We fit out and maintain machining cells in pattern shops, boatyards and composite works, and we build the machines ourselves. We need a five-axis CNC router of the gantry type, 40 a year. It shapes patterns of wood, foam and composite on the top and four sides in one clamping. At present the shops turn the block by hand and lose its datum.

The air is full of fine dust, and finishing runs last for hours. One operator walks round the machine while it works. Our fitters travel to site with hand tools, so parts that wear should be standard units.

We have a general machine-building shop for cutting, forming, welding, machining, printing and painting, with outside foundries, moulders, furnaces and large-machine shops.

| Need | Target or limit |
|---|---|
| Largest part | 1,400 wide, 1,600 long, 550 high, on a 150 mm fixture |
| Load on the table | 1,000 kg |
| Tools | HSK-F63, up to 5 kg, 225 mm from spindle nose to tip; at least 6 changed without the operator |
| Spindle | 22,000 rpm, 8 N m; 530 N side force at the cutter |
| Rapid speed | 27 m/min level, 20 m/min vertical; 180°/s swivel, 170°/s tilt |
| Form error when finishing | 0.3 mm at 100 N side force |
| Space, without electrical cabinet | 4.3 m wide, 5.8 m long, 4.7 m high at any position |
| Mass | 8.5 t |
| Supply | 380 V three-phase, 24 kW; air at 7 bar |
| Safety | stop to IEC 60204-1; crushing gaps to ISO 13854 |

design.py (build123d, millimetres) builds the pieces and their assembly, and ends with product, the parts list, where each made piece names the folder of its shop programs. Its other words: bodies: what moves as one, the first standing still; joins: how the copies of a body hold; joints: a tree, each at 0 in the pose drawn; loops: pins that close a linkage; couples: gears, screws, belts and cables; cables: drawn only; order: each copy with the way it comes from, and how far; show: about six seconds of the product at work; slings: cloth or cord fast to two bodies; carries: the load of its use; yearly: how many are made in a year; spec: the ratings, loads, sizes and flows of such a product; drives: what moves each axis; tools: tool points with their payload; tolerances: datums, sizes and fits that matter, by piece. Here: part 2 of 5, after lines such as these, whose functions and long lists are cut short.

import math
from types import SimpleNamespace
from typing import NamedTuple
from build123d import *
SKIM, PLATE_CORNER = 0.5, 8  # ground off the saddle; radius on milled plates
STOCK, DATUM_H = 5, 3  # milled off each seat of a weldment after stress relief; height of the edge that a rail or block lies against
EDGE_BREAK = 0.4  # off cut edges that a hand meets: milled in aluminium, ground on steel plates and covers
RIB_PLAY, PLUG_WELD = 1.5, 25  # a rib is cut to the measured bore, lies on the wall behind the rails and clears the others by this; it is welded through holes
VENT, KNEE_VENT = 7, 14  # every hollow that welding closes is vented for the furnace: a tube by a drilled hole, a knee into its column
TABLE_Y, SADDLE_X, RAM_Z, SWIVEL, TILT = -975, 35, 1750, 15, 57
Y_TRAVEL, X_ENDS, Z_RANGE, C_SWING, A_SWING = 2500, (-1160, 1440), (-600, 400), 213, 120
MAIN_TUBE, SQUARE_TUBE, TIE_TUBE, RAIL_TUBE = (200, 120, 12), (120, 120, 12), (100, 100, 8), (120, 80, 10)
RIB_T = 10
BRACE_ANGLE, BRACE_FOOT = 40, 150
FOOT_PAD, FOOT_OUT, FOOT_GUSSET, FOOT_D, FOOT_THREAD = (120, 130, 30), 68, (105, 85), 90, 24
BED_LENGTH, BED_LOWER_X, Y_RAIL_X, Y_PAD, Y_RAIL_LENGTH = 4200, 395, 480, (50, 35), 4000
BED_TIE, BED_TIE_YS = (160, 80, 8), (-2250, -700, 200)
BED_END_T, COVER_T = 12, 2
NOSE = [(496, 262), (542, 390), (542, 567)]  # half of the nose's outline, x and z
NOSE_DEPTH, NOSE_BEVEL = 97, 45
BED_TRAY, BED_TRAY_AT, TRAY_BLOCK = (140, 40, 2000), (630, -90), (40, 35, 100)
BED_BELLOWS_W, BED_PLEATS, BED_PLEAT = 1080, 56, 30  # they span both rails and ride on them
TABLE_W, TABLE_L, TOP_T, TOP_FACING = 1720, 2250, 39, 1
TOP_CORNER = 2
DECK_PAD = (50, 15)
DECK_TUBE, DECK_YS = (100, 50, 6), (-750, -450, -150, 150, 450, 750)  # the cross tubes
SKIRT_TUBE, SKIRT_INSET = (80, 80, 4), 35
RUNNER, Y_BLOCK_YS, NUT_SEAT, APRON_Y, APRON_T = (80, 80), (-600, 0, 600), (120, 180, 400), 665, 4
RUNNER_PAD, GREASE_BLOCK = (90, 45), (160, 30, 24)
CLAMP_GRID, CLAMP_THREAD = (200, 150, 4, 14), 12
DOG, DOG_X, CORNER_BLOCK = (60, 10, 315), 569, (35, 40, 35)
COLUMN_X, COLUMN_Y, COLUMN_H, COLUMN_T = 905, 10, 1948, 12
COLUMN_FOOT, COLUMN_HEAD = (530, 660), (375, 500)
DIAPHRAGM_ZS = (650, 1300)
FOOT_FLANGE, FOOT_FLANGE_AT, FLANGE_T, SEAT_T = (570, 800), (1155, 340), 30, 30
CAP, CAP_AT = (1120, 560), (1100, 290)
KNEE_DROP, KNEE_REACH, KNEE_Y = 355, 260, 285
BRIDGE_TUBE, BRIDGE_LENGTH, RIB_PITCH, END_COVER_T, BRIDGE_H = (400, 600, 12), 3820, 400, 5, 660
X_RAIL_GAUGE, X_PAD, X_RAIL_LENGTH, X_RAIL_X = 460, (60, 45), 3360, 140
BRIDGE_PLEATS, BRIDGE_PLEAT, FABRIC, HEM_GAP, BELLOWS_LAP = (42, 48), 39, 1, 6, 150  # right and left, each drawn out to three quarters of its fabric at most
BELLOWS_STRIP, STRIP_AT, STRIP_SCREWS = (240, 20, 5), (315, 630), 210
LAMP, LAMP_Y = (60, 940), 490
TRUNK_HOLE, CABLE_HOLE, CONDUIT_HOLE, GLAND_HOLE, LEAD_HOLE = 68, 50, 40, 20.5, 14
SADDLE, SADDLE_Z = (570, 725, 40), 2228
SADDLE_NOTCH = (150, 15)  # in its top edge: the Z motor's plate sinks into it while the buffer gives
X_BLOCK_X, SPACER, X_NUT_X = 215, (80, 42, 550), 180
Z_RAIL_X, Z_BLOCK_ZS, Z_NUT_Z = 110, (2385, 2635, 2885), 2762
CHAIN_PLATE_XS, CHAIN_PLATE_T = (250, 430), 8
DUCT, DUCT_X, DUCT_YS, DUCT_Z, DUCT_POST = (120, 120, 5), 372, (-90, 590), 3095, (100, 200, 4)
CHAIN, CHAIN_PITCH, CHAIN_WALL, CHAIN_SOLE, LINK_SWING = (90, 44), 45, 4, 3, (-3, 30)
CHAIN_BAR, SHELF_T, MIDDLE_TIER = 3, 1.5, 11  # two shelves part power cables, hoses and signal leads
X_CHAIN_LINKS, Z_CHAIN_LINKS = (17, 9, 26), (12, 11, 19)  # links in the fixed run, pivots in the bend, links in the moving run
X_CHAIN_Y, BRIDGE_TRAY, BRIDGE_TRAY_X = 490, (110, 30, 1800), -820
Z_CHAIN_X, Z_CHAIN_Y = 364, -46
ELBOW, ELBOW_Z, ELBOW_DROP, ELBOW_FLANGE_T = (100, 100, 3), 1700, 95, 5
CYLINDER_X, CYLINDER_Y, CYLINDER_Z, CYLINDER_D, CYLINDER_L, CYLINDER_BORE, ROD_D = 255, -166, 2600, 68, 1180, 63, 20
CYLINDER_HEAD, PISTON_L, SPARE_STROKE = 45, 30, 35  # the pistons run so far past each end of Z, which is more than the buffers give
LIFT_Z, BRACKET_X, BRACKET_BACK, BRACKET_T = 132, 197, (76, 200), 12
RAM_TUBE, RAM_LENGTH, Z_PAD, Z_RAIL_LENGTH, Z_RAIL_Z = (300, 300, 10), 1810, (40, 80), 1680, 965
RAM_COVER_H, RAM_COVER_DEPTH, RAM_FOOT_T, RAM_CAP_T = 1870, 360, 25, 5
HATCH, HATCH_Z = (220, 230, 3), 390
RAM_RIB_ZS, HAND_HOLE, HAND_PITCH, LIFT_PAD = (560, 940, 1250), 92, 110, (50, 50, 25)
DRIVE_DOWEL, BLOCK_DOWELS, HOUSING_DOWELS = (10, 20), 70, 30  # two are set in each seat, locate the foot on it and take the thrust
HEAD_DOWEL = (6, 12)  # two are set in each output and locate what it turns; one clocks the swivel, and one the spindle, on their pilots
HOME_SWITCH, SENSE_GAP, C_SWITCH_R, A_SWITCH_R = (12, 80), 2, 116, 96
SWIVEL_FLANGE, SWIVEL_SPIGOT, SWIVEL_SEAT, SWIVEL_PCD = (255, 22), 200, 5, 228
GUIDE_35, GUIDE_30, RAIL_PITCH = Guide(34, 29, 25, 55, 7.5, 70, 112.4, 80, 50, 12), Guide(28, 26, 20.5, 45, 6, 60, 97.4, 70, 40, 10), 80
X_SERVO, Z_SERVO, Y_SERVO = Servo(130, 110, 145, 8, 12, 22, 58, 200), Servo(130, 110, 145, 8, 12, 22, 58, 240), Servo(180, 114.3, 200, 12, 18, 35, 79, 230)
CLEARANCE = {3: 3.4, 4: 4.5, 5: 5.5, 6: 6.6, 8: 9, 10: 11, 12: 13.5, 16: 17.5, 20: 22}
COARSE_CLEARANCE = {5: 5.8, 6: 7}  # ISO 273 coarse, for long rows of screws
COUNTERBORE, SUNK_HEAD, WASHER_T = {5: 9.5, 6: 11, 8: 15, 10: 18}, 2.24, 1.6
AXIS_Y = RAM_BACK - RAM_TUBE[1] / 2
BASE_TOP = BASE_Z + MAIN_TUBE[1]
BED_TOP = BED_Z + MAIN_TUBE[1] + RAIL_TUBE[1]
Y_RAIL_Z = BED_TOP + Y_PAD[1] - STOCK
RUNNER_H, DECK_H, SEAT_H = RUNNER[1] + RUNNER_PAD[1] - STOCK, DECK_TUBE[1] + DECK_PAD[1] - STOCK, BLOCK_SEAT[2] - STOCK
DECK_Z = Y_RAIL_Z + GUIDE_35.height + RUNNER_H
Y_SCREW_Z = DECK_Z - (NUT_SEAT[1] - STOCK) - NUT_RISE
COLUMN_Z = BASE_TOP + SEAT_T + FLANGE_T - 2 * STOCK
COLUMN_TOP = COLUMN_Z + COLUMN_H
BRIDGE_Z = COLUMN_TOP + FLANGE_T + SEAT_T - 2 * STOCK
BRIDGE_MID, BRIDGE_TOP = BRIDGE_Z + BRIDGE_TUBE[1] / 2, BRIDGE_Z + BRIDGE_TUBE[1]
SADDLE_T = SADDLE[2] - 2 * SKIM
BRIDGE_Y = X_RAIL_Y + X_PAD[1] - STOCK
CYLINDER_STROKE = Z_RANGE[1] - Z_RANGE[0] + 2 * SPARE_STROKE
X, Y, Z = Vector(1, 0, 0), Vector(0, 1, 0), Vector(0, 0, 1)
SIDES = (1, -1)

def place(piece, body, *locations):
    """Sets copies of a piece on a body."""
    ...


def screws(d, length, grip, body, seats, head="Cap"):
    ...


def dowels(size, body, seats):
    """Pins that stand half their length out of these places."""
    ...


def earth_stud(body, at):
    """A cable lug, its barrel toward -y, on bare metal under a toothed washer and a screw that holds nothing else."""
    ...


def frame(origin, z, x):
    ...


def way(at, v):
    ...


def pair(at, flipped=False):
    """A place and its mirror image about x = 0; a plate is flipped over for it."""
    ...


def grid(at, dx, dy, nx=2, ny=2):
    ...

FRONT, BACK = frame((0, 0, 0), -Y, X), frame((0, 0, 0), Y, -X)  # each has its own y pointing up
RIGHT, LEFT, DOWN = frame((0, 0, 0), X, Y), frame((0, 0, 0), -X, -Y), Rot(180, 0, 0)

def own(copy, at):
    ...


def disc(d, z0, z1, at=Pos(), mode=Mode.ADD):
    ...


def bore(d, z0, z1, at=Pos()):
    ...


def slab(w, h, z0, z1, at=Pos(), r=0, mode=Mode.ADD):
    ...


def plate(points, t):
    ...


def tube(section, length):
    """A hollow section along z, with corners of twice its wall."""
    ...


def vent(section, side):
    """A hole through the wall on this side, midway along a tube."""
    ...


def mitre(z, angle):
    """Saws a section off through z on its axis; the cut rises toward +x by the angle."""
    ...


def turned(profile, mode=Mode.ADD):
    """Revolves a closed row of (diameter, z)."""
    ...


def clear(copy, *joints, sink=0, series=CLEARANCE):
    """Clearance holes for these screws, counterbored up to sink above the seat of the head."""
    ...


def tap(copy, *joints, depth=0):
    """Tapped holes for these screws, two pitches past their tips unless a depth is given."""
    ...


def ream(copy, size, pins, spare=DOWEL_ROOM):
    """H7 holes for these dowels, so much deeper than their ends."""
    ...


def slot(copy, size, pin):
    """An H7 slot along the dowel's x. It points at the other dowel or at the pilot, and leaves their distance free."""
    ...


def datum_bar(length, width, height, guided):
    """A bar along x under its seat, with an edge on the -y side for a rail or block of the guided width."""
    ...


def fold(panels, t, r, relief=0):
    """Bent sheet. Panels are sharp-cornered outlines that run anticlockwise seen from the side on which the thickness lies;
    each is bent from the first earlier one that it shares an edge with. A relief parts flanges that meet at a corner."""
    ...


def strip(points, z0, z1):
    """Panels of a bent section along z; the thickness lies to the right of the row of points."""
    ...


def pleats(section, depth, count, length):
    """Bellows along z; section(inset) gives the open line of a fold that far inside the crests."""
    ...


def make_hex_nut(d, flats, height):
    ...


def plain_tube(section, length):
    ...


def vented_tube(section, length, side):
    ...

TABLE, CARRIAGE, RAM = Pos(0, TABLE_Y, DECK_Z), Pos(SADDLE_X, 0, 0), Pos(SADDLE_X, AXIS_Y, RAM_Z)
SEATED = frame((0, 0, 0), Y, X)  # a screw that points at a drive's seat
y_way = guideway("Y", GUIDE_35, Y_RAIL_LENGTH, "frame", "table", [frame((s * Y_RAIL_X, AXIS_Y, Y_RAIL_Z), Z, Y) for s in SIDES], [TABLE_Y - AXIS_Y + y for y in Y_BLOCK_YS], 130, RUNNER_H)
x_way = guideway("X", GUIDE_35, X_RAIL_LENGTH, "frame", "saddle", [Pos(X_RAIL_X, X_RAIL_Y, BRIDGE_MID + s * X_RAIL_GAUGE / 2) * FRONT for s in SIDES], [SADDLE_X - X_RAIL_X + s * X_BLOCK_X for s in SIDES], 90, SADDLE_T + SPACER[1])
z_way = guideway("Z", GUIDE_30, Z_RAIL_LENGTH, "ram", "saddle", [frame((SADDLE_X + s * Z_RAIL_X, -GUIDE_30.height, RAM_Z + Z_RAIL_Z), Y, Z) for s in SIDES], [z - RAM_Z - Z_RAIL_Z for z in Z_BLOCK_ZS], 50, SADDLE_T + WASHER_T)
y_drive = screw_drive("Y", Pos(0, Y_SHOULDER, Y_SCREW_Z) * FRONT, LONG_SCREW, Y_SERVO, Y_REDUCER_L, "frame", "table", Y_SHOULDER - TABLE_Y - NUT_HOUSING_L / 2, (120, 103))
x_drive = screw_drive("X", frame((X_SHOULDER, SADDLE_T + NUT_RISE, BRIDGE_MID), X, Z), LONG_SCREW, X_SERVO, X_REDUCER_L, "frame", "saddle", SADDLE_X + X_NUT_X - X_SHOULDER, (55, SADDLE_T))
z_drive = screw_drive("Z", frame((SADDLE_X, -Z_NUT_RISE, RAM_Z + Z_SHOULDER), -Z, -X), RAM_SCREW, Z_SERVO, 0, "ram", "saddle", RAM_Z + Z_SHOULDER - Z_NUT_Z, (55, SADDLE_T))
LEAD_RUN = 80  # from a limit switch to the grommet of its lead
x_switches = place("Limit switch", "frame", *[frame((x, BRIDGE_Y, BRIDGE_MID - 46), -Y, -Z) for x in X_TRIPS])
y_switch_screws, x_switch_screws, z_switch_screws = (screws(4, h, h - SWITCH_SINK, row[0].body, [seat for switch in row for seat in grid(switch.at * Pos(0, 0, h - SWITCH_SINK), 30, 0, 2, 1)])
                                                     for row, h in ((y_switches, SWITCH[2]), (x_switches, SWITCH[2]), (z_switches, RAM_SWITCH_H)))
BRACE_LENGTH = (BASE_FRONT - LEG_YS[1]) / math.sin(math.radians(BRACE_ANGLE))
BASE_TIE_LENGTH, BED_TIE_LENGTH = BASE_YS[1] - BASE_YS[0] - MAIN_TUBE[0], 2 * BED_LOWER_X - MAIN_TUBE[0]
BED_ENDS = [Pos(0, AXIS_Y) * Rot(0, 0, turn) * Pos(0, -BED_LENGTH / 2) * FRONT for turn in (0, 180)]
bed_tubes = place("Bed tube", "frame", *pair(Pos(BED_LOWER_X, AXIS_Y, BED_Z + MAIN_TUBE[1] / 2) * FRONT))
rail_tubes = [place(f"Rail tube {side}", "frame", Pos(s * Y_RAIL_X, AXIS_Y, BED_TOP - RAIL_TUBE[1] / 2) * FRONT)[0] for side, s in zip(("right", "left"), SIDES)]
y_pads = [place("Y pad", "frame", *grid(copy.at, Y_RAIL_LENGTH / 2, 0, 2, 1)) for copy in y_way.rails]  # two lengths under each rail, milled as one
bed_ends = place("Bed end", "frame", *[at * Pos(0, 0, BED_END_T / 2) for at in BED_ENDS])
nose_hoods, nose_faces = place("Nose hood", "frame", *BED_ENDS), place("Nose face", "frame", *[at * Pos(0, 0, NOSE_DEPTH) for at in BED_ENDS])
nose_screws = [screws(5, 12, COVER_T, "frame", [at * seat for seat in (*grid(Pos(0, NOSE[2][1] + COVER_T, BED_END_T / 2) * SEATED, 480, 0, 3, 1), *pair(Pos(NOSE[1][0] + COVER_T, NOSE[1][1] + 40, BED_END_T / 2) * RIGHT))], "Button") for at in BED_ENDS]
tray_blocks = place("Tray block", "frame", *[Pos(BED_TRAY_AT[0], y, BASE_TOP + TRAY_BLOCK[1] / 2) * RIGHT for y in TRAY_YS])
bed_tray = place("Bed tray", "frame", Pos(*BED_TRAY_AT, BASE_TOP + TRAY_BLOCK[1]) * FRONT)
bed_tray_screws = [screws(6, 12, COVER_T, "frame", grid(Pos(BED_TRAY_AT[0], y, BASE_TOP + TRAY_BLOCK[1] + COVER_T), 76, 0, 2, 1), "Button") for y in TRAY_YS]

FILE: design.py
def make_brace():
    with BuildPart() as piece:
        tube(SQUARE_TUBE, 2 * BRACE_LENGTH)
        mitre(-BRACE_LENGTH / 2, BRACE_ANGLE)
        mitre(BRACE_LENGTH / 2, BRACE_ANGLE - 90)
        vent(SQUARE_TUBE, RIGHT)
    return piece.part


def make_bed_tube():
    with BuildPart() as piece:
        tube(MAIN_TUBE, BED_LENGTH)
        tap(bed_tubes[0], guard_screws[0], depth=MAIN_TUBE[2])
    return piece.part


def make_rail_tube_right():
    with BuildPart() as piece:
        tube(RAIL_TUBE, BED_LENGTH)
        tap(rail_tubes[0], y_switch_screws, depth=RAIL_TUBE[2])
    return piece.part


def make_rail_tube_left():
    return vented_tube(RAIL_TUBE, BED_LENGTH, RIGHT)


def make_bed_tie():
    return vented_tube(BED_TIE, BED_TIE_LENGTH, FRONT)


def rail_pad(copy, section, length, guide, rail_screws):
    """Seat and datum edge are milled and tapped after welding and stress relief."""
    with BuildPart() as piece:
        datum_bar(length, section[0], section[1] - STOCK, guide.rail_w)
        tap(copy, rail_screws)
    return piece.part


def make_y_pad():
    return rail_pad(y_pads[0][0], Y_PAD, Y_RAIL_LENGTH / 2, GUIDE_35, y_way.rail_screws[0])


def nose_outline(inset=0):
    (x0, z0), (x1, z1), (_, z2) = NOSE
    lean = math.atan2(x1 - x0, z1 - z0)
    half = [(x0 - inset * math.tan(math.pi / 4 - lean / 2), z0 + inset), (x1 - inset, z1 + inset * math.tan(lean / 2)), (x1 - inset, z2 - inset)]
    return half + [(-x, z) for x, z in half[::-1]]


def make_bed_end():
    with BuildPart() as piece:
        plate(nose_outline(), BED_END_T)
        fillet(piece.edges().filter_by(Axis.Z), 6)
        tap(bed_ends[0], nose_screws[0])
    return piece.part


def make_nose_hood():
    with BuildPart() as piece:
        fold(strip(nose_outline(), -4, NOSE_DEPTH), COVER_T, COVER_T)
        clear(nose_hoods[0], nose_screws[0])
    return piece.part


def make_nose_face():
    rim, face = [(x, z, 0) for x, z in nose_outline()], [(x, z, NOSE_BEVEL) for x, z in nose_outline(NOSE_BEVEL)]
    with BuildPart() as piece:
        fold([face] + [[face[k], face[k - 1], rim[k - 1], rim[k]] for k in range(len(face))], COVER_T, COVER_T, relief=1)
    return piece.part


def make_foot_pad():
    with BuildPart() as piece:
        slab(FOOT_PAD[0], FOOT_PAD[1], 0, FOOT_PAD[2])
        bore(FOOT_THREAD, 0, FOOT_PAD[2], Pos(FOOT_OUT - FOOT_PAD[0] / 2, 0))
    return piece.part


def gusset(reach, height, t):
    with BuildPart() as piece:
        plate([(0, 0), (reach, 0), (reach, t), (t, height), (0, height)], t)
    return piece.part


def make_foot_gusset():
    return gusset(*FOOT_GUSSET, RIB_T)


def make_levelling_foot():
    with BuildPart() as piece:
        turned([(0, 0), (FOOT_D, 0), (FOOT_D, 10), (40, 18), (36, 30), (FOOT_THREAD, 30), (FOOT_THREAD, 118), (FOOT_THREAD - 4, 120), (0, 120)])
    return piece.part


def make_foot_nut():
    return make_hex_nut(FOOT_THREAD, 36, 21.5)


def make_tray_block():
    with BuildPart() as piece:
        Box(*TRAY_BLOCK)
        tap(tray_blocks[0], bed_tray_screws[0])
    return piece.part


def tray(size):
    w, h, length = size
    fold(strip([(w / 2, h), (w / 2, 0), (-w / 2, 0), (-w / 2, h)], -length / 2, length / 2), COVER_T, COVER_T)


def make_bed_tray():
    with BuildPart() as piece:
        tray(BED_TRAY)
        clear(bed_tray[0], *bed_tray_screws)
    return piece.part


# ---------------------------------------------------------------- table
HALF_TURNS = [TABLE, TABLE * Rot(0, 0, 180)]
SKIRT = (TABLE_W - 2 * SKIRT_INSET - SKIRT_TUBE[0], TABLE_L - 2 * SKIRT_INSET - SKIRT_TUBE[0])  # between the tubes' axes
DECK = (TABLE_W - DECK_TUBE[0], TABLE_L - DECK_TUBE[0])
RUNNER_LENGTH = SKIRT[1] - SKIRT_TUBE[0]

deck_sides = place("Deck side", "table", *[at * Pos(DECK[0] / 2, 0, DECK_TUBE[1] / 2) * FRONT for at in HALF_TURNS])
deck_ends = place("Deck end", "table", *[at * Pos(0, DECK[1] / 2, DECK_TUBE[1] / 2) * RIGHT for at in HALF_TURNS])
deck_joists = place("Deck joist", "table", *[TABLE * Pos(0, y, DECK_TUBE[1] / 2) * RIGHT for y in DECK_YS])
skirt_sides = place("Skirt side", "table", *[at * Pos(SKIRT[0] / 2, 0, -SKIRT_TUBE[1] / 2) * FRONT for at in HALF_TURNS])
skirt_ends = place("Skirt end", "table", *[at * Pos(0, SKIRT[1] / 2, -SKIRT_TUBE[1] / 2) * RIGHT for at in HALF_TURNS])
runners = place("Runner", "table", *[at * Pos(Y_RAIL_X, 0) for at in HALF_TURNS])
runner_pads = place("Runner pad", "table", *[TABLE * frame((s * Y_RAIL_X, 0, -RUNNER_H), -Z, Y) for s in SIDES])
PAD_YS, PAD_LENGTHS = (-DECK[1] / 2, *DECK_YS, DECK[1] / 2), (DECK[0] - DECK_PAD[0], DECK[1] + DECK_PAD[0])
cross_pads = place("Cross pad", "table", *[TABLE * Pos(0, y, DECK_H) for y in PAD_YS])
side_pads = place("Side pad", "table", *[at * Pos(DECK[0] / 2, 0, DECK_H) * Rot(0, 0, 90) for at in HALF_TURNS])
nut_seat = place("Nut seat", "table", TABLE)
aprons = place("Apron", "table", *[at * Pos(0, -APRON_Y - APRON_T / 2, -DECK_Z) * FRONT for at in HALF_TURNS])
dog = place("Switch dog", "table", TABLE * Pos(DOG_X, DECK_YS[-1], -DOG[2] / 2) * Rot(0, 0, 90))
corner_block = place("Corner block", "table", TABLE * Pos(-(TABLE_W + CORNER_BLOCK[0]) / 2, (CORNER_BLOCK[2] - TABLE_L) / 2, DECK_TUBE[1] - CORNER_BLOCK[1] / 2) * FRONT)
table_tops = place("Table top", "table", *[at * Pos(TABLE_W / 4, 0, DECK_H + TOP_T) for at in HALF_TURNS])
top_screws = screws(6, 40, 31, "table", [at * Pos(x, y, DECK_H + 31) for at in HALF_TURNS for x in (60, 680) for y in PAD_YS])
top_dowels = [place("Dowel", "table", *grid(pad.at * Pos(0, 0, STOCK - DECK_PAD[1]), 1800, 0, 2, 1)) for pad in side_pads]
grease_block = place("Grease distributor", "table", TABLE * Pos((SKIRT[0] - SKIRT_TUBE[0]) / 2, DECK_YS[1], -SKIRT_TUBE[1] / 2) * LEFT)  # its nipple is reached under the skirt
grease_screws = screws(5, 30, GREASE_BLOCK[2], "table", grid(grease_block[0].at * Pos(0, 0, GREASE_BLOCK[2]), 140, 0, 2, 1))
BED_BELLOWS = [BED_LENGTH / 2 + s * (TABLE_Y - AXIS_Y) - APRON_Y - APRON_T for s in SIDES]
bed_bellows = [place(f"Bed bellows {end}", "frame", at * Rot(0, 180, 0))[0] for end, at in zip(("front", "rear"), BED_ENDS)]


def mitred_tube(section, length):
    tube(section, length + 2 * section[0])
    mitre(length / 2, 45)
    mitre(-length / 2, -45)


def make_deck_side():
    with BuildPart() as piece:
        mitred_tube(DECK_TUBE, DECK[1])
    return piece.part


def make_deck_end():
    with BuildPart() as piece:
        mitred_tube(DECK_TUBE, DECK[0])
        vent(DECK_TUBE, LEFT)
    return piece.part


def make_deck_joist():
    return vented_tube(DECK_TUBE, DECK[0] - DECK_TUBE[0], LEFT)


def make_cross_pad():
    with BuildPart() as piece:
        slab(PAD_LENGTHS[0], DECK_PAD[0], STOCK - DECK_PAD[1], 0)
        tap(cross_pads[0], top_screws)
    return piece.part


def make_side_pad():
    with BuildPart() as piece:
        slab(PAD_LENGTHS[1], DECK_PAD[0], STOCK - DECK_PAD[1], 0)
        dowel_holes(side_pads[0], top_dowels[0])
    return piece.part


def make_skirt_side():
    with BuildPart() as piece:
        mitred_tube(SKIRT_TUBE, SKIRT[1])
        tap(skirt_sides[0], grease_screws)
    return piece.part


def make_skirt_end():
    with BuildPart() as piece:
        mitred_tube(SKIRT_TUBE, SKIRT[0])
    return piece.part


def make_runner():
    with BuildPart() as piece:
        slab(RUNNER[0], RUNNER_LENGTH, -RUNNER[1], 0)
        clear(runners[0], y_way.block_screws[0])
    return piece.part


def make_runner_pad():
    with BuildPart() as piece:
        datum_bar(2 * APRON_Y, RUNNER_PAD[0], RUNNER_PAD[1] - STOCK, GUIDE_35.width)
        clear(runner_pads[0], y_way.block_screws[0])
    return piece.part


def make_grease_distributor():
    w, h, t = GREASE_BLOCK
    with BuildPart() as piece:
        slab(w, h, 0, t, r=2)
        disc(7, h / 2, h / 2 + 15, Pos(0, 0, t / 2) * FRONT)  # DIN 71412 nipple
        clear(grease_block[0], grease_screws)
    return piece.part


def make_nut_seat():
    with BuildPart() as piece:
        slab(NUT_SEAT[0], NUT_SEAT[2], STOCK - NUT_SEAT[1], 0)
        clear(nut_seat[0], y_drive.housing_screws, sink=NUT_SEAT[1])
        ream(nut_seat[0], DRIVE_DOWEL, y_drive.housing_dowels)
    return piece.part


def make_apron():
    side, low, notch, arch = Y_RAIL_X - RUNNER[0] / 2, BED_TOP + HEM_GAP, 130, Y_SCREW_Z + Y_SERVO.square / 2 + 5
    inner, outer = (Y_RAIL_X - s * (Y_PAD[0] / 2 + 3) for s in SIDES)
    over, edge, under = Y_RAIL_Z + GUIDE_35.rail_h + 3, BED_BELLOWS_W / 2, DECK_Z - RUNNER[1]
    half = [(notch, arch), (notch, low), (inner, low), (inner, over), (outer, over), (outer, low), (edge, low), (edge, under), (side, under), (side, DECK_Z)]
    with BuildPart() as piece:
        plate(half + [(-x, z) for x, z in half[::-1]], APRON_T)
    return piece.part


def make_switch_dog():
    with BuildPart() as piece:
        Box(*DOG)
    return piece.part


def make_corner_block():
    with BuildPart() as piece:
        Box(*CORNER_BLOCK)
    return piece.part


def make_table_top():  # in two halves
    with BuildPart() as piece:
        slab(TABLE_W / 2, TABLE_L, -TOP_T, 0, r=TOP_CORNER)
        chamfer(piece.edges().group_by(Axis.Z)[0], EDGE_BREAK)
        clear(table_tops[0], top_screws, sink=TOP_T)
        dowel_holes(table_tops[0], top_dowels[0])
        bore(CLAMP_THREAD, -25, 0, grid(Pos(), *CLAMP_GRID))
        chamfer(piece.edges().group_by(Axis.Z)[-1], EDGE_BREAK)
    return piece.part


def make_bed_bellows(length):
    def section(inset):
        x, z = BED_BELLOWS_W / 2 - inset, Y_RAIL_Z + GUIDE_35.rail_h + 0.5 + FABRIC + BED_PLEAT - inset
        return [(x, BED_TOP + HEM_GAP), (x, z), (-x, z), (-x, BED_TOP + HEM_GAP)]
    with BuildPart() as piece:
        pleats(section, BED_PLEAT, BED_PLEATS, length)
    return piece.part


# ---------------------------------------------------------------- columns
COLUMN = Pos(COLUMN_X, COLUMN_Y, COLUMN_Z)
SIDE_LEAN, BACK_LEAN = (math.atan2(foot - head, COLUMN_H) for foot, head in zip(COLUMN_FOOT, COLUMN_HEAD))
OUTER_FACE = COLUMN * Pos(COLUMN_FOOT[0], 0) * RIGHT * Rot(-math.degrees(SIDE_LEAN), 0, 0)  # x runs back, y up the slope
BACK_FACE = COLUMN * Pos(0, COLUMN_FOOT[1]) * BACK * Rot(-math.degrees(BACK_LEAN), 0, 0)


def column_at(z):
    """Outside width and depth of a column."""
    return [foot + (head - foot) * z / COLUMN_H for foot, head in zip(COLUMN_FOOT, COLUMN_HEAD)]


def knee(low_x, high_x, reach):
    """Place of a wedge of tube under the cap, its length, and its apex as (height over the sloping wall, distance along it)."""
    low, apex = Vector(low_x, KNEE_Y, COLUMN_TOP - KNEE_DROP), Vector(high_x, KNEE_Y, COLUMN_TOP)
    slope = apex + X * reach - low
    along = (apex - low).dot(slope.normalized())
    rise = apex - low - slope.normalized() * along
    return frame(low + slope.normalized() * along + rise.normalized() * RAM_TUBE[0] / 2, slope, rise), slope.length, rise.length, along


INNER_KNEE = knee(COLUMN_X, COLUMN_X, -KNEE_REACH)
OUTER_KNEE = knee(COLUMN_X + column_at(COLUMN_H - KNEE_DROP)[0], COLUMN_X + COLUMN_HEAD[0], KNEE_REACH)


def handed(piece, at):
    return [place(f"{piece} {side}", "frame", each)[0] for side, each in zip(("right", "left"), pair(at, True))]


column_seats = place("Column seat", "frame", *pair(Pos(*FOOT_FLANGE_AT, BASE_TOP)))
column_feet = place("Column foot", "frame", *pair(Pos(*FOOT_FLANGE_AT, COLUMN_Z) * DOWN))
column_fronts = handed("Column front", COLUMN * FRONT * Pos(0, 0, -COLUMN_T / 2))
column_inners = place("Column inner", "frame", *pair(COLUMN * RIGHT * Pos(0, 0, COLUMN_T / 2), True))
column_outers = handed("Column outer", OUTER_FACE * Pos(0, 0, -COLUMN_T / 2))
column_backs = handed("Column back", BACK_FACE * Pos(0, 0, -COLUMN_T / 2))
diaphragms = [place(f"{level} diaphragm", "frame", *pair(COLUMN * Pos(0, 0, z - RIB_T / 2), True)) for level, z in zip(("Lower", "Upper"), DIAPHRAGM_ZS)]
column_caps = place("Column cap", "frame", *pair(Pos(*CAP_AT, COLUMN_TOP)))
inner_knees, outer_knees = place("Inner knee", "frame", *pair(INNER_KNEE[0])), place("Outer knee", "frame", *pair(OUTER_KNEE[0]))
foot_screws = [screws(20, 45, FLANGE_T - STOCK, "frame", grid(foot.at * DOWN, 153, FOOT_FLANGE[1] - 70, 4, 2)) for foot in column_feet]
CAP_BOLTS = [(s * x, t * 235) for s in SIDES for t in SIDES for x in (280, 400, 520)] + [(s * 520, t * 80) for s in SIDES for t in SIDES]
cap_screws = [screws(16, 45, FLANGE_T - STOCK, "frame", [cap.at * Pos(x, y) * DOWN for x, y in CAP_BOLTS]) for cap in column_caps]
DOWEL = (12, 40)
foot_dowels = [place("Dowel", "frame", *grid(seat.at, 0, FOOT_FLANGE[1] - 70, 1, 2)) for seat in column_seats]
cap_dowels = [place("Dowel", "frame", *grid(cap.at * Pos(0, 0, 5), 1040, 0, 2, 1)) for cap in column_caps]


def dowel_holes(copy, pins):
    ream(copy, DOWEL, pins, DOWEL[1])


def make_dowel(size):
    with BuildPart() as piece:
        disc(size[0], 0, size[1])
        chamfer(piece.edges().filter_by(GeomType.CIRCLE), 1)
    return piece.part


def make_column_seat():
    with BuildPart() as piece:
        slab(*FOOT_FLANGE, 0, SEAT_T - STOCK)
        tap(column_seats[0], foot_screws[0], depth=SEAT_T)
        dowel_holes(column_seats[0], foot_dowels[0])
    return piece.part


def make_column_foot():
    with BuildPart() as piece:
        slab(*FOOT_FLANGE, 0, FLANGE_T - STOCK)
        clear(column_feet[0], foot_screws[0])
        dowel_holes(column_feet[0], foot_dowels[0])
    return piece.part


def column_front():
    plate([(0, 0), (COLUMN_FOOT[0], 0), (COLUMN_HEAD[0], COLUMN_H), (0, COLUMN_H)], COLUMN_T)


def column_side(lean):
    low, high = COLUMN_T * math.tan(lean), COLUMN_H / math.cos(lean)
    plate([(COLUMN_T, low), (COLUMN_FOOT[1], low), (COLUMN_HEAD[1], high), (COLUMN_T, high)], COLUMN_T)
    bore(KNEE_VENT, -COLUMN_T, COLUMN_T, Pos(KNEE_Y - COLUMN_Y, high - KNEE_DROP / 2))


def column_back():
    low, high, wall = COLUMN_T * math.tan(BACK_LEAN), COLUMN_H / math.cos(BACK_LEAN), COLUMN_T / math.cos(SIDE_LEAN)
    plate([(-COLUMN_T, low), (-COLUMN_T, high), (wall - COLUMN_HEAD[0], high), (wall - column_at(low)[0], low)], COLUMN_T)


def make_column_front_left():
    with BuildPart() as piece:
        column_front()
    return piece.part


def make_column_front_right():
    with BuildPart() as piece:
        column_front()
        tap(column_fronts[0], magazine_screws, depth=COLUMN_T)
    return piece.part


def make_column_inner():
    with BuildPart() as piece:
        column_side(0)
    return piece.part


def make_column_outer_left():
    with BuildPart() as piece:
        column_side(SIDE_LEAN)
    return piece.part


def make_column_outer_right():
    with BuildPart() as piece:
        column_side(SIDE_LEAN)
        tap(column_outers[0], hoop_screws, service_screws, depth=COLUMN_T)
    return piece.part


def make_column_back_left():
    with BuildPart() as piece:
        column_back()
    return piece.part


def make_column_back_right():
    with BuildPart() as piece:
        column_back()
        tap(column_backs[0], connector_screws, bulkhead_screws, column_earth.screw, depth=COLUMN_T)
        bore(BULKHEAD[0] - 20, -COLUMN_T, 0, own(column_backs[0], bulkhead[0].at))
        slab(160, 100, -COLUMN_T, 0, own(column_backs[0], connector_box[0].at), r=15, mode=Mode.SUBTRACT)
    return piece.part


def diaphragm(z):
    w, d = (size - COLUMN_T / math.cos(lean) for size, lean in zip(column_at(z), (SIDE_LEAN, BACK_LEAN)))
    with BuildPart() as piece:
        plate([(COLUMN_T, COLUMN_T), (w, COLUMN_T), (w, d), (COLUMN_T, d)], RIB_T)
        bore(160, -RIB_T, RIB_T, Pos(CAP_AT[0] - COLUMN_X, CAP_AT[1] - COLUMN_Y))
    return piece.part


def make_lower_diaphragm():
    return diaphragm(DIAPHRAGM_ZS[0])


def make_upper_diaphragm():
    return diaphragm(DIAPHRAGM_ZS[1])


def make_column_cap():
    with BuildPart() as piece:
        slab(*CAP, 0, FLANGE_T - STOCK)
        bore(200, 0, FLANGE_T)
        clear(column_caps[0], cap_screws[0])
        dowel_holes(column_caps[0], cap_dowels[0])
    return piece.part


def knee_cuts(wedge):
    """The two saw cuts of a knee, as (z on the tube's axis, mitre)."""
    _, length, rise, along = wedge
    return [(end * (1 - RAM_TUBE[0] / 2 / rise), -math.degrees(math.atan2(end, rise))) for end in (-along, length - along)]


def knee_wedge(wedge):
    with BuildPart() as piece:
        tube(RAM_TUBE, 2 * wedge[1])
        for z, angle in knee_cuts(wedge):
            mitre(z, angle)
    return piece.part


def make_inner_knee():
    return knee_wedge(INNER_KNEE)


def make_outer_knee():
    return knee_wedge(OUTER_KNEE)


# ---------------------------------------------------------------- bridge
BRIDGE = Pos(0, BRIDGE_Y + BRIDGE_TUBE[0] / 2, BRIDGE_MID) * RIGHT
X_CABLE_HOLE, X_CABLE_Y, CHAIN_FEED_X = (-1750, BRIDGE_MID + 150), CAP_AT[1] + 70, 200
bridge_tube = place("Bridge tube", "frame", BRIDGE)
trunk_grommets = place("Trunk grommet", "frame", Pos(*CAP_AT, BRIDGE_Z) * DOWN, Pos(CHAIN_FEED_X, X_CHAIN_Y, BRIDGE_TOP))
bridge_grommets = place("Grommet", "frame", Pos(CAP_AT[0], X_CABLE_Y, BRIDGE_Z) * DOWN, Pos(X_CABLE_HOLE[0], BRIDGE_Y, X_CABLE_HOLE[1]) * FRONT)
bridge_ribs = place("Bridge rib", "frame", *[BRIDGE * Pos(0, 0, k * RIB_PITCH) for k in sorted(range(-4, 5), key=abs)])

end_ribs = place("End rib", "frame", *pair(BRIDGE * Pos(0, 0, (BRIDGE_LENGTH - RIB_T) / 2), True))
bridge_seats = place("Bridge seat", "frame", *pair(Pos(*CAP_AT, BRIDGE_Z) * DOWN))
x_pads = [place("X pad", "frame", *grid(copy.at, X_RAIL_LENGTH / 2, 0, 2, 1)) for copy in x_way.rails]  # two lengths under each rail, milled as one
end_covers = place("End cover", "frame", *pair(Pos((BRIDGE_LENGTH + END_COVER_T) / 2, 0, BRIDGE_Z) * RIGHT, True))
end_screws = [screws(6, 16, END_COVER_T, "frame", grid(at, 330, 250, 2, 3), "Button") for at in pair(BRIDGE * Pos(0, 0, BRIDGE_LENGTH / 2 + END_COVER_T))]
bellows_strips = place("Bellows strip", "frame", *pair(Pos(BRIDGE_LENGTH / 2, 0, BRIDGE_Z) * RIGHT * Pos(*STRIP_AT)))  # under the last fold, which can't sag past it
strip_screws = [screws(6, 12, END_COVER_T, "frame", grid(copy.at * Pos(0, 0, END_COVER_T), STRIP_SCREWS, 0, 2, 1), "Button") for copy in bellows_strips]
BRIDGE_BELLOWS = [(BRIDGE_LENGTH - SADDLE[0]) / 2 - COVER_T - s * SADDLE_X for s in SIDES]
bridge_bellows = [place(f"Bridge bellows {side}", "saddle", Pos(x, 0, BRIDGE_Z) * RIGHT)[0] for side, x in (("right", SADDLE_X + SADDLE[0] / 2 + COVER_T), ("left", -BRIDGE_LENGTH / 2))]
lamp = [place(f"Work lamp {part}", "frame", Pos(0, LAMP_Y, BRIDGE_Z) * DOWN)[0] for part in ("body", "tube")]
lamp_screws = screws(6, 16, 4, "frame", grid(lamp[0].at * Pos(0, 0, 4), LAMP[1] - 40, 80), "Button")
LAMP_FEED = lamp[0].at * Pos(LAMP[1] / 2 + 40, 0)
lead_grommets = place("Lead grommet", "frame", LAMP_FEED, *[switch.at * Pos(LEAD_RUN, 0) for switch in x_switches])
bridge_tray = place("Bridge tray", "frame", Pos(BRIDGE_TRAY_X, X_CHAIN_Y, BRIDGE_TOP) * RIGHT)
tray_screws = screws(5, 12, COVER_T, "frame", grid(Pos(BRIDGE_TRAY_X + 20 - BRIDGE_TRAY[2] / 2, X_CHAIN_Y, BRIDGE_TOP + COVER_T), 0, 60, 1, 2), "Button")


def make_bridge_tube():
    beam, wall = bridge_tube[0], BRIDGE_TUBE[2]
    with BuildPart() as piece:
        tube(BRIDGE_TUBE, BRIDGE_LENGTH)
        bore(TRUNK_HOLE, -wall, 0, [own(beam, copy.at) for copy in trunk_grommets])
        bore(CABLE_HOLE, -wall, 0, [own(beam, copy.at) for copy in bridge_grommets])
        bore(LEAD_HOLE, -wall, 0, [own(beam, copy.at) for copy in lead_grommets])
        tap(beam, x_switch_screws, lamp_screws, tray_screws, anchor_screws, depth=wall)
        plug_holes(beam, BRIDGE_TUBE, bridge_ribs)
    return piece.part


def tube_plate(section, z0, z1):
    w, h, wall = section
    slab(w - 2 * wall - RIB_PLAY, h - 2 * (wall + RIB_PLAY), z0, z1, Pos(-RIB_PLAY / 2, 0), r=wall + 2 * RIB_PLAY)


def rib(section, window):
    tube_plate(section, -RIB_T / 2, RIB_T / 2)
    slab(*window, -RIB_T, RIB_T, r=40, mode=Mode.SUBTRACT)


def plug_holes(copy, section, ribs):
    """Two holes in each wall over a rib's edge. They are welded full and dressed flush, and drawn open"""
    w, h, wall = section
    walls = [side * Pos(s * across / 5, 0, out / 2) for sides, across, out in (((RIGHT, LEFT), h, w), ((FRONT, BACK), w, h)) for side in sides for s in SIDES]
    bore(PLUG_WELD, -wall, 0, [own(copy, rib_.at) * at for rib_ in ribs for at in walls])


def make_bridge_rib():
    with BuildPart() as piece:
        rib(BRIDGE_TUBE, (280, 440))
    return piece.part


def make_end_rib():
    with BuildPart() as piece:
        rib(BRIDGE_TUBE, (280, 440))
        tap(end_ribs[0], end_screws[0])
    return piece.part


def make_bridge_seat():
    with BuildPart() as piece:
        slab(*CAP, 0, SEAT_T - STOCK)
        bore(200, 0, SEAT_T)
        tap(bridge_seats[0], cap_screws[0], depth=SEAT_T)
        dowel_holes(bridge_seats[0], cap_dowels[0])
    return piece.part


def make_x_pad():
    return rail_pad(x_pads[0][0], X_PAD, X_RAIL_LENGTH / 2, GUIDE_35, x_way.rail_screws[0])


def make_end_cover():
    depth = BRIDGE_Y + BRIDGE_TUBE[0]
    with BuildPart() as piece:
        slab(depth, BRIDGE_H, -END_COVER_T / 2, END_COVER_T / 2, Pos(depth / 2, BRIDGE_H / 2), r=4)
        clear(end_covers[0], end_screws[0], strip_screws[0])
    return piece.part


def make_bellows_strip():
    length, width, thickness = BELLOWS_STRIP
    with BuildPart() as piece:
        slab(length, width, -thickness, 0, r=4)
        tap(bellows_strips[0], strip_screws[0])
    return piece.part


def make_bridge_bellows(length, count):
    def section(inset):
        front, low, high, back = 2 + inset, HEM_GAP + inset, BRIDGE_H - 2 - inset, BRIDGE_Y + BELLOWS_LAP - inset
        return [(100, low), (front, low), (front, high), (back, high), (back, BRIDGE_TUBE[1] + HEM_GAP)]
    with BuildPart() as piece:
        pleats(section, BRIDGE_PLEAT, count, length)
    return piece.part


def make_work_lamp_body():
    d, length = LAMP
    with BuildPart() as piece:
        slab(length, 24, 0, 4)
        slab(40, 100, 0, 4, grid(Pos(), length - 40, 0, 2, 1), r=6)
        slab(40, 24, 4, 12, grid(Pos(), length - 40, 0, 2, 1))
        for s in SIDES:
            disc(d + 6, s * (length / 2 - 50), s * length / 2, Pos(0, 0, d / 2 + 6) * RIGHT)
        clear(lamp[0], lamp_screws, series=COARSE_CLEARANCE)
    return piece.part


def make_work_lamp_tube():
    d, length = LAMP
    with BuildPart() as piece:
        disc(d, 50 - length / 2, length / 2 - 50, Pos(0, 0, d / 2 + 6) * RIGHT)
        bore(d - 6, -length / 2, length / 2, Pos(0, 0, d / 2 + 6) * RIGHT)
    return piece.part


def make_bridge_tray():
    with BuildPart() as piece:
        tray(BRIDGE_TRAY)
        clear(bridge_tray[0], tray_screws, anchor_screws, series=COARSE_CLEARANCE)
    return piece.part


# ---------------------------------------------------------------- saddle, duct, chains and balance cylinders
DUCT_UNDER, DUCT_LENGTH = DUCT_Z - DUCT[1] / 2, DUCT_YS[1] - DUCT_YS[0]
DUCT_POST_LENGTH = 145
ELBOW_RUN, ELBOW_MOUTH = Z_CHAIN_X - RAM_TUBE[0] / 2 - COVER_T - ELBOW_FLANGE_T, RAM_Z + ELBOW_Z - ELBOW_DROP - ELBOW_FLANGE_T
CHAIN_BOLTS = (60, 62)


def chain_bends(links, travel=0):
    """The angle at each pivot of an energy chain when its axis has moved so far."""
    fixed_run, bend, _ = links
    headings = [180 / bend * min(max(k - fixed_run + travel / 2 / CHAIN_PITCH, 0), bend) for k in range(sum(links) + 1)]
    return [b - a for a, b in zip(headings, headings[1:])]


def energy_chain(axis, links, fixed_end, at, fixed, moving):
    """Each link between the two end brackets is a body of its own."""
    row = place(fixed_end, fixed, at)
    for k, angle in enumerate(chain_bends(links), 1):
        piece, body = ("Chain link", f"{axis} chain {k}") if k < sum(links) else ("Chain eye bracket", moving)
        row += place(piece, body, row[-1].at * Pos(CHAIN_PITCH, 0) * Rot(0, 0, angle))
    return SimpleNamespace(axis=axis, links=links, row=row, mouth=row[-1].at * frame((CHAIN_PITCH, 0, 0), -X, Z))


X_ANCHOR = (SADDLE_X + DUCT_X - DUCT[0] / 2 + (X_CHAIN_LINKS[0] - X_CHAIN_LINKS[2]) * CHAIN_PITCH, X_CHAIN_Y, BRIDGE_TOP + COVER_T + CHAIN_SOLE + CHAIN[1] / 2)
x_chain = energy_chain("X", X_CHAIN_LINKS, "Chain foot", frame(X_ANCHOR, Y, -X), "frame", "saddle")
z_chain = energy_chain("Z", Z_CHAIN_LINKS, "Chain pin bracket", CARRIAGE * frame((Z_CHAIN_X, Z_CHAIN_Y, DUCT_UNDER), -X, -Z), "saddle", "ram")
DUCT_MOUTH, ELBOW_Y = z_chain.row[0].at * frame((0, 0, 0), X, Z), z_chain.mouth.position.Y
anchor_screws = screws(5, 16, COVER_T + CHAIN_SOLE + CHAIN_BAR, "frame", grid(x_chain.row[0].at * Pos(CHAIN_PITCH / 2, CHAIN_BAR - CHAIN[1] / 2) * SEATED, 0, 56, 1, 2), "Button")

saddle = place("Saddle", "saddle", CARRIAGE * Pos(0, SADDLE_T, SADDLE_Z + SADDLE[1] / 2) * FRONT)
spacers = place("Saddle spacer", "saddle", *[Pos(SADDLE_X, SADDLE_T + SPACER[1], copy.at.position.Z) * BACK for copy in x_way.rails])
spacer_dowels = [dowels(DRIVE_DOWEL, "saddle", grid(spacer.at * Pos(0, 0, -SPACER[1]), 320, 0, 2, 1)) for spacer in spacers]
DATUM_PIN = (8, 20)  # the left Z blocks lie against two each
datum_pins = dowels(DATUM_PIN, "saddle", [at for z in Z_BLOCK_ZS for at in grid(CARRIAGE * Pos((GUIDE_30.width + DATUM_PIN[0]) / 2 - Z_RAIL_X, 0, z) * FRONT, 0, 50, 1, 2)])
bellows_plates = place("Bellows plate", "saddle", *[CARRIAGE * at for at in pair(Pos((SADDLE[0] + COVER_T) / 2, 0, BRIDGE_Z) * RIGHT, True)])
bellows_screws = [screws(5, 12, COVER_T, "saddle", grid(CARRIAGE * at, 0, 160, 1, 4), "Button") for at in pair(Pos(SADDLE[0] / 2 + COVER_T, SADDLE_T / 2, BRIDGE_Z + 350) * RIGHT)]
chain_plate = place("Chain plate", "saddle", CARRIAGE * Pos(sum(CHAIN_PLATE_XS) / 2, -CHAIN_PLATE_T / 2, SADDLE_Z + SADDLE[1] / 2) * FRONT)
chain_plate_screws = screws(10, 25, CHAIN_PLATE_T, "saddle", grid(CARRIAGE * Pos(CHAIN_PLATE_XS[0] + 18, -CHAIN_PLATE_T, SADDLE_Z + SADDLE[1] / 2) * FRONT, 0, 165, 1, 5))
duct_post = place("Duct post", "saddle", CARRIAGE * Pos(DUCT_X, DUCT_POST[1] / 2, DUCT_UNDER - DUCT_POST_LENGTH / 2))
duct = place("Duct", "saddle", CARRIAGE * Pos(DUCT_X, sum(DUCT_YS) / 2, DUCT_Z) * FRONT)
DUCT_OUTLET = CARRIAGE * Pos(DUCT_X - DUCT[0] / 2, 150, DUCT_Z - 10) * LEFT  # for the balance air, the oil and the Z switches
duct_grommets = place("Short grommet", "saddle", *[at * Pos(0, 0, -DUCT[2]) * DOWN for at in (DUCT_MOUTH, x_chain.mouth)], DUCT_OUTLET)
duct_plugs = place("Duct plug", "saddle", *[duct[0].at * end * Pos(0, 0, DUCT_LENGTH / 2) for end in (Pos(), DOWN)])
OIL_BLOCK, OIL_SCREWS = (280, 30, 24), 170
oil_manifold = place("Oil manifold", "saddle", CARRIAGE * Pos(0, SADDLE_T, SADDLE_Z + SADDLE[1] - 20) * BACK)
manifold_screws = screws(5, 30, OIL_BLOCK[2], "saddle", grid(oil_manifold[0].at * Pos(0, 0, OIL_BLOCK[2]), OIL_SCREWS, 0, 2, 1))
chain_screws = [screws(5, 10, CHAIN_WALL, body, grid(at * Pos(0, 0, CHAIN_WALL), *CHAIN_BOLTS), "Button") for at, body in zip((z_chain.mouth, DUCT_MOUTH, x_chain.mouth), ("ram", "saddle", "saddle"))]

bracket_backs = place("Bracket back", "saddle", *[CARRIAGE * Pos(s * BRACKET_X, -BRACKET_T / 2, CYLINDER_Z - BRACKET_BACK[1] / 2) * FRONT for s in SIDES])
bracket_shelves = place("Bracket shelf", "saddle", *[CARRIAGE * at for at in pair(Pos(CYLINDER_X, CYLINDER_Y, CYLINDER_Z - BRACKET_T / 2), True)])
bracket_gussets = place("Bracket gusset", "saddle", *[CARRIAGE * frame((s * BRACKET_X, -BRACKET_T, CYLINDER_Z - BRACKET_T), X, -Y) for s in SIDES])
bracket_screws = [screws(10, 30, BRACKET_T, "saddle", grid(back.at * Pos(0, -28, BRACKET_T / 2), 46, 96)) for back in bracket_backs]
cylinders = place("Balance cylinder", "saddle", *[CARRIAGE * Pos(s * CYLINDER_X, CYLINDER_Y, CYLINDER_Z) for s in SIDES])
cylinder_nuts = place("Cylinder nut", "saddle", *[copy.at * Pos(0, 0, -BRACKET_T) * DOWN for copy in cylinders])
EYES = [CARRIAGE * at for at in pair(Pos(CYLINDER_X, CYLINDER_Y, RAM_Z + LIFT_Z))]
EYE_W, EYE_L, ROD_THREAD = 21, 64, (40, 76)
SLEEVE_LENGTH = CYLINDER_X - EYE_W / 2 - RAM_TUBE[0] / 2
piston_rods, rod_ends = place("Piston rod", "ram", *EYES), place("Rod end", "ram", *EYES)
rod_nuts = place("Rod nut", "ram", *[at * Pos(0, 0, EYE_L) for at in EYES])
sleeves = place("Lift sleeve", "ram", *[at * Pos(-EYE_W / 2 - SLEEVE_LENGTH, 0) * RIGHT for at in EYES])
lift_pads = place("Lift pad", "ram", *[sleeve.at * Pos(0, 0, -RAM_TUBE[2]) * DOWN for sleeve in sleeves])
lift_screws = screws(16, 150, RAM_TUBE[2] + SLEEVE_LENGTH + EYE_W, "ram", [at * Pos(EYE_W / 2, 0) * RIGHT for at in EYES])


def make_saddle():
    with BuildPart() as piece:
        slab(SADDLE[0], SADDLE[1], 0, SADDLE_T)
        slab(SADDLE_NOTCH[0], 2 * SADDLE_NOTCH[1], 0, SADDLE_T, Pos(0, SADDLE[1] / 2), r=PLATE_CORNER, mode=Mode.SUBTRACT)
        clear(saddle[0], *x_way.block_screws, *z_way.block_screws, x_drive.housing_screws, z_drive.housing_screws)
        with Locations(*[own(saddle[0], screw.at) for unit in (x_drive, z_drive) for screw in unit.housing_screws.copies]):
            CounterSinkHole(CLEARANCE[10] / 2, SUNK_HEAD * 10 / 2, 10, 90)
        tap(saddle[0], chain_plate_screws, *bracket_screws, *bellows_screws, z_switch_screws, manifold_screws)
        ream(saddle[0], DRIVE_DOWEL, x_drive.housing_dowels + z_drive.housing_dowels + sum(spacer_dowels, []))
        ream(saddle[0], DATUM_PIN, datum_pins)
    return piece.part


def make_saddle_spacer():
    with BuildPart() as piece:
        datum_bar(SPACER[2], SPACER[0], SPACER[1], GUIDE_35.width)
        ream(spacers[0], DRIVE_DOWEL, spacer_dowels[0], SPACER[1])  # right through, so that the reamer reaches the saddle
        clear(spacers[0], x_way.block_screws[0])
    return piece.part


def make_bellows_plate():
    back, under = BRIDGE_Y + BELLOWS_LAP, BRIDGE_TUBE[1] + HEM_GAP
    with BuildPart() as piece:
        plate([(0, HEM_GAP), (SADDLE_T, HEM_GAP), (SADDLE_T, under), (back, under), (back, BRIDGE_H), (0, BRIDGE_H)], COVER_T)
        clear(bellows_plates[0], bellows_screws[0])
    return piece.part


def make_chain_plate():
    with BuildPart() as piece:
        Box(CHAIN_PLATE_XS[1] - CHAIN_PLATE_XS[0], SADDLE[1], CHAIN_PLATE_T)
        clear(chain_plate[0], chain_plate_screws)
    return piece.part


def make_duct_post():
    return plain_tube(DUCT_POST, DUCT_POST_LENGTH)


def make_duct():
    with BuildPart() as piece:
        tube(DUCT, DUCT_LENGTH)
        bore(TRUNK_HOLE, -DUCT[2], 0, [own(duct[0], at) for at in (DUCT_MOUTH, x_chain.mouth, DUCT_OUTLET)])
        tap(duct[0], *chain_screws[1:])
    return piece.part


def make_duct_plug():
    w, h, wall = DUCT
    with BuildPart() as piece:
        slab(w, h, 0, 3, r=2 * wall)
        slab(w - 2 * wall - 3, h - 2 * wall - 3, -10, 0, r=wall)
        slab(w - 2 * wall, h - 2 * wall, 0, 1.5, [Pos(0, 0, z) for z in (-3, -6, -9)], r=wall)  # ribs, as squeezed by the tube
        slab(w - 2 * wall - 9, h - 2 * wall - 9, -10, 0, r=2, mode=Mode.SUBTRACT)
    return piece.part


def make_oil_manifold():
    with BuildPart() as piece:
        slab(OIL_BLOCK[0], OIL_BLOCK[1], 0, OIL_BLOCK[2], r=2)
        clear(oil_manifold[0], manifold_screws)
    return piece.part


def chain_cheeks(eyes=True, pins=True, crossbars=SIDES):
    """A link runs along x from its eyes to its pins, and bends toward +y."""
    (w, h), p, t, play = CHAIN, CHAIN_PITCH, CHAIN_WALL, 0.2
    outer, inner = w / 2 - t, w / 2 - 2 * t - play
    for side in (Pos(), DOWN):
        for z, x, other, pivot, mate in ((outer, 0, p, eyes, pins), (inner, p, 0, pins, eyes)):
            with BuildSketch(Plane(side * Pos(0, 0, z)), mode=Mode.PRIVATE) as cheek:
                with Locations(((2 * x + other) / 3, 0)):
                    Rectangle(2 * p / 3, h)
                if pivot:
                    with Locations((x, 0)):
                        Circle(h / 2)
                if mate:
                    with Locations((other, 0)):
                        Circle(h / 2 + 0.4, mode=Mode.SUBTRACT)
            extrude(cheek.sketch.faces(), t, dir=way(side, Z))
        if eyes:
            bore(16, outer, w / 2, side)
        if pins:
            disc(16 - 2 * play, inner, w / 2 - 1, side * Pos(p, 0))
    for s in crossbars:
        bar = Pos(p / 2, s * (h - CHAIN_BAR) / 2)
        slab(p / 3, CHAIN_BAR, -w / 2, w / 2, bar)
        slab(31 if s > 0 else 42, CHAIN_BAR, play - inner, inner - play, bar)
    if eyes and pins:
        slab(10, SHELF_T, -inner, inner, grid(Pos(2 * p / 3, 0), 0, MIDDLE_TIER + SHELF_T, 1, 2))


def chain_flange(at):
    w, h = CHAIN
    slab(w, 20, 0, CHAIN_WALL, grid(at, 0, h + 14, 1, 2))
    bore(CLEARANCE[5], 0, CHAIN_WALL, grid(at, *CHAIN_BOLTS))


def make_chain_link():
    with BuildPart() as piece:
        chain_cheeks()
    return piece.part


def make_chain_eye_bracket():
    with BuildPart() as piece:
        chain_cheeks(pins=False)
        chain_flange(own(x_chain.row[-1], x_chain.mouth))
    return piece.part


def make_chain_pin_bracket():
    with BuildPart() as piece:
        chain_cheeks(eyes=False)
        chain_flange(own(z_chain.row[0], DUCT_MOUTH))
    return piece.part


def make_chain_foot():
    with BuildPart() as piece:
        chain_cheeks(eyes=False, crossbars=[-1])
        slab(2 * CHAIN_PITCH / 3, CHAIN_SOLE, -CHAIN[0] / 2, CHAIN[0] / 2, Pos(CHAIN_PITCH / 3, -(CHAIN[1] + CHAIN_SOLE) / 2))
        clear(x_chain.row[0], anchor_screws)
    return piece.part


def make_bracket_back():
    with BuildPart() as piece:
        Box(*BRACKET_BACK, BRACKET_T)
        clear(bracket_backs[0], bracket_screws[0])
    return piece.part


def make_bracket_shelf():
    inner, outer, back = BRACKET_X - BRACKET_BACK[0] / 2 - CYLINDER_X, BRACKET_X + BRACKET_BACK[0] / 2 - CYLINDER_X, -CYLINDER_Y - BRACKET_T
    with BuildPart() as piece:
        plate([(inner, back), (inner, 30), (-42, -42), (42, -42), (42, 30), (outer, back)], BRACKET_T)
        bore(33, -BRACKET_T, BRACKET_T)
    return piece.part


def make_bracket_gusset():
    return gusset(110, 170, RIB_T)


def make_balance_cylinder():
    cap, bore_end = CYLINDER_D + 6, CYLINDER_HEAD + CYLINDER_STROKE + PISTON_L
    with BuildPart() as piece:
        turned([(0, CYLINDER_L), (cap - 6, CYLINDER_L), (cap, CYLINDER_L - 3), (cap, CYLINDER_L - 30), (CYLINDER_D, CYLINDER_L - 30), (CYLINDER_D, CYLINDER_HEAD), (cap, CYLINDER_HEAD), (cap, 0), (32, 0), (32, -30),
                (ROD_D + 0.1, -30), (ROD_D + 0.1, CYLINDER_HEAD), (CYLINDER_BORE, CYLINDER_HEAD), (CYLINDER_BORE, bore_end), (0, bore_end)])
        disc(20, 30, 55, Pos(0, 0, 25) * BACK)  # push-in air port
        disc(16, 30, 42, Pos(0, 0, CYLINDER_L - 17) * BACK)  # breather of the room above the piston
    return piece.part


def make_piston_rod():
    (tip, root), piston = ROD_THREAD, CYLINDER_Z + CYLINDER_HEAD + SPARE_STROKE - Z_RANGE[0] - RAM_Z - LIFT_Z
    with BuildPart() as piece:
        turned([(0, tip), (16, tip), (16, root), (ROD_D, root), (ROD_D, piston), (CYLINDER_BORE - 0.1, piston), (CYLINDER_BORE - 0.1, piston + PISTON_L), (0, piston + PISTON_L)])
    return piece.part


def make_rod_end():
    with BuildPart() as piece:
        turned([(0, 10), (14, 10), (20.5, 26), (20.5, EYE_L), (16, EYE_L), (16, 36), (0, 36)])
        disc(38, -7.5, 7.5, RIGHT)
        disc(22, -EYE_W / 2, EYE_W / 2, RIGHT)
        bore(16.05, -EYE_W, EYE_W, RIGHT)
    return piece.part


def sleeve_profile():
    return [(CLEARANCE[16], 0), (48, 0), (48, 3), (72, 3), (72, 21), (70, 22), (28, 22), (28, SLEEVE_LENGTH - 2), (24, SLEEVE_LENGTH), (CLEARANCE[16], SLEEVE_LENGTH)]


def make_lift_sleeve():
    with BuildPart() as piece:
        turned(sleeve_profile())
    return piece.part


# ---------------------------------------------------------------- ram
RAM_HALF = RAM_TUBE[0] / 2
ELBOW_ROOT = CARRIAGE * Pos(RAM_HALF + COVER_T, ELBOW_Y, RAM_Z + ELBOW_Z) * RIGHT
ELBOW_OUTLET = CARRIAGE * Pos(Z_CHAIN_X, ELBOW_Y, RAM_Z + ELBOW_Z + ELBOW[0] / 2)
ram_tube = place("Ram tube", "ram", RAM * Pos(0, 0, RAM_LENGTH / 2))
ram_ribs = place("Ram rib", "ram", *[RAM * Pos(0, 0, z) * Rot(0, 0, -90) for z in RAM_RIB_ZS])
ram_foot, ram_cap = place("Ram foot", "ram", RAM * Pos(0, 0, RAM_FOOT_T - STOCK) * DOWN), place("Ram cap", "ram", RAM * Pos(0, 0, RAM_LENGTH))
z_pads = place("Z pad", "ram", *[copy.at for copy in z_way.rails])
ram_cover, ram_cover_side = place("Ram cover", "ram", RAM), place("Ram cover side", "ram", RAM * Pos(-RAM_HALF - COVER_T / 2, -RAM_HALF) * RIGHT)
cover_screws = [screws(6, 12, COVER_T, "ram", grid(RAM * at, 0, 440, 1, 5), "Button") for at in pair(Pos(RAM_HALF + COVER_T, RAM_HALF - 30, RAM_LENGTH / 2) * RIGHT)]
HATCH_AT = RAM * Pos(0, -RAM_HALF - COVER_T, HATCH_Z) * FRONT
HAND_HOLES = grid(HATCH_AT, 0, HAND_PITCH, 1, 2)
hatch = place("Ram hatch", "ram", HATCH_AT)
hatch_screws = screws(6, 16, HATCH[2] + COVER_T, "ram", grid(HATCH_AT * Pos(0, 0, HATCH[2]), HATCH[0] - 24, HATCH[1] - 24), "Button")
ram_earth = earth_stud("ram", RAM * Pos(-20, RAM_HALF - RAM_TUBE[2], HATCH_Z - HAND_PITCH / 2) * FRONT * Rot(0, 0, 180))  # behind the hatch
elbow_flange = place("Elbow flange", "ram", ELBOW_ROOT)
elbow_arm = place("Elbow arm", "ram", ELBOW_ROOT * Pos(0, 0, ELBOW_FLANGE_T) * Rot(0, 0, 90))
elbow_drop = place("Elbow drop", "ram", CARRIAGE * Pos(Z_CHAIN_X, ELBOW_Y, ELBOW_MOUTH + ELBOW_FLANGE_T))
elbow_mouth = place("Elbow mouth", "ram", CARRIAGE * Pos(Z_CHAIN_X, ELBOW_Y, ELBOW_MOUTH))
elbow_screws = screws(6, 16, ELBOW_FLANGE_T + COVER_T, "ram", grid(ELBOW_ROOT * Pos(10, 0, ELBOW_FLANGE_T), 50, 126), "Button")
elbow_grommets = place("Trunk grommet", "ram", ELBOW_ROOT * Pos(0, 0, ELBOW_FLANGE_T)) + place("Grommet", "ram", ELBOW_OUTLET)
mouth_grommet = place("Short grommet", "ram", elbow_drop[0].at)
gland = place("Cable gland", "ram", RAM * Pos(RAM_HALF + COVER_T, -70, RAM_LENGTH + 28) * RIGHT)
gland_nut = place("Gland nut", "ram", gland[0].at * Pos(0, 0, -COVER_T) * DOWN)


def make_ram_tube():
    with BuildPart() as piece:
        tube(RAM_TUBE, RAM_LENGTH)
        plug_holes(ram_tube[0], RAM_TUBE, ram_ribs)
        tap(ram_tube[0], *cover_screws, elbow_screws, hatch_screws, ram_earth.screw, depth=RAM_TUBE[2])
        clear(ram_tube[0], lift_screws)
        bore(HAND_HOLE, -COVER_T - RAM_TUBE[2], 0, [own(ram_tube[0], at) for at in HAND_HOLES])
        bore(TRUNK_HOLE, -COVER_T - RAM_TUBE[2], 0, own(ram_tube[0], ELBOW_ROOT))
    return piece.part


def make_lift_pad():
    with BuildPart() as piece:
        slab(LIFT_PAD[0], LIFT_PAD[1], 0, LIFT_PAD[2])
        tap(lift_pads[0], lift_screws)
    return piece.part


def make_ram_hatch():
    with BuildPart() as piece:
        slab(HATCH[0], HATCH[1], 0, HATCH[2], r=5)
        clear(hatch[0], hatch_screws)
    return piece.part


def make_ram_rib():
    with BuildPart() as piece:
        rib(RAM_TUBE, (200, 200))
    return piece.part


def make_ram_foot():
    with BuildPart() as piece:
        tube_plate(RAM_TUBE, 0, RAM_FOOT_T - STOCK)
        turned([(0, 0), (SWIVEL_SPIGOT, 0), (SWIVEL_SPIGOT, RAM_FOOT_T - STOCK - 1), (SWIVEL_SPIGOT + 2, RAM_FOOT_T - STOCK), (0, RAM_FOOT_T - STOCK)], Mode.SUBTRACT)  # 200 H7 for the swivel's spigot
        slot(ram_foot[0], HEAD_DOWEL, swivel_dowel[0])
        bore(22, 0, HOME_SWITCH[1], own(ram_foot[0], home_switches[0].at))
        tap(ram_foot[0], swivel_screws, depth=RAM_FOOT_T)
    return piece.part


def make_ram_cap():
    with BuildPart() as piece:
        slab(RAM_TUBE[0] - 10, RAM_TUBE[1] - 10, 0, RAM_CAP_T, r=15)
    return piece.part


def make_z_pad():
    return rail_pad(z_pads[0], Z_PAD, Z_RAIL_LENGTH, GUIDE_30, z_way.rail_screws[0])


def make_ram_cover():  # front and right side; the left side is welded on
    cover = ram_cover[0]
    with BuildPart() as piece:
        fold(strip([(-RAM_HALF - COVER_T, -RAM_HALF), (RAM_HALF, -RAM_HALF), (RAM_HALF, RAM_COVER_DEPTH - RAM_HALF)], 0, RAM_COVER_H), COVER_T, COVER_T)
        clear(cover, cover_screws[0], elbow_screws, hatch_screws, series=COARSE_CLEARANCE)
        bore(HAND_HOLE, -5, 5, [own(cover, at) for at in HAND_HOLES])
        bore(TRUNK_HOLE, -5, 5, own(cover, ELBOW_ROOT))
        bore(CABLE_HOLE, -5, 5, own(cover, sleeves[0].at))
        bore(GLAND_HOLE, -5, 5, own(cover, gland[0].at))
    return piece.part
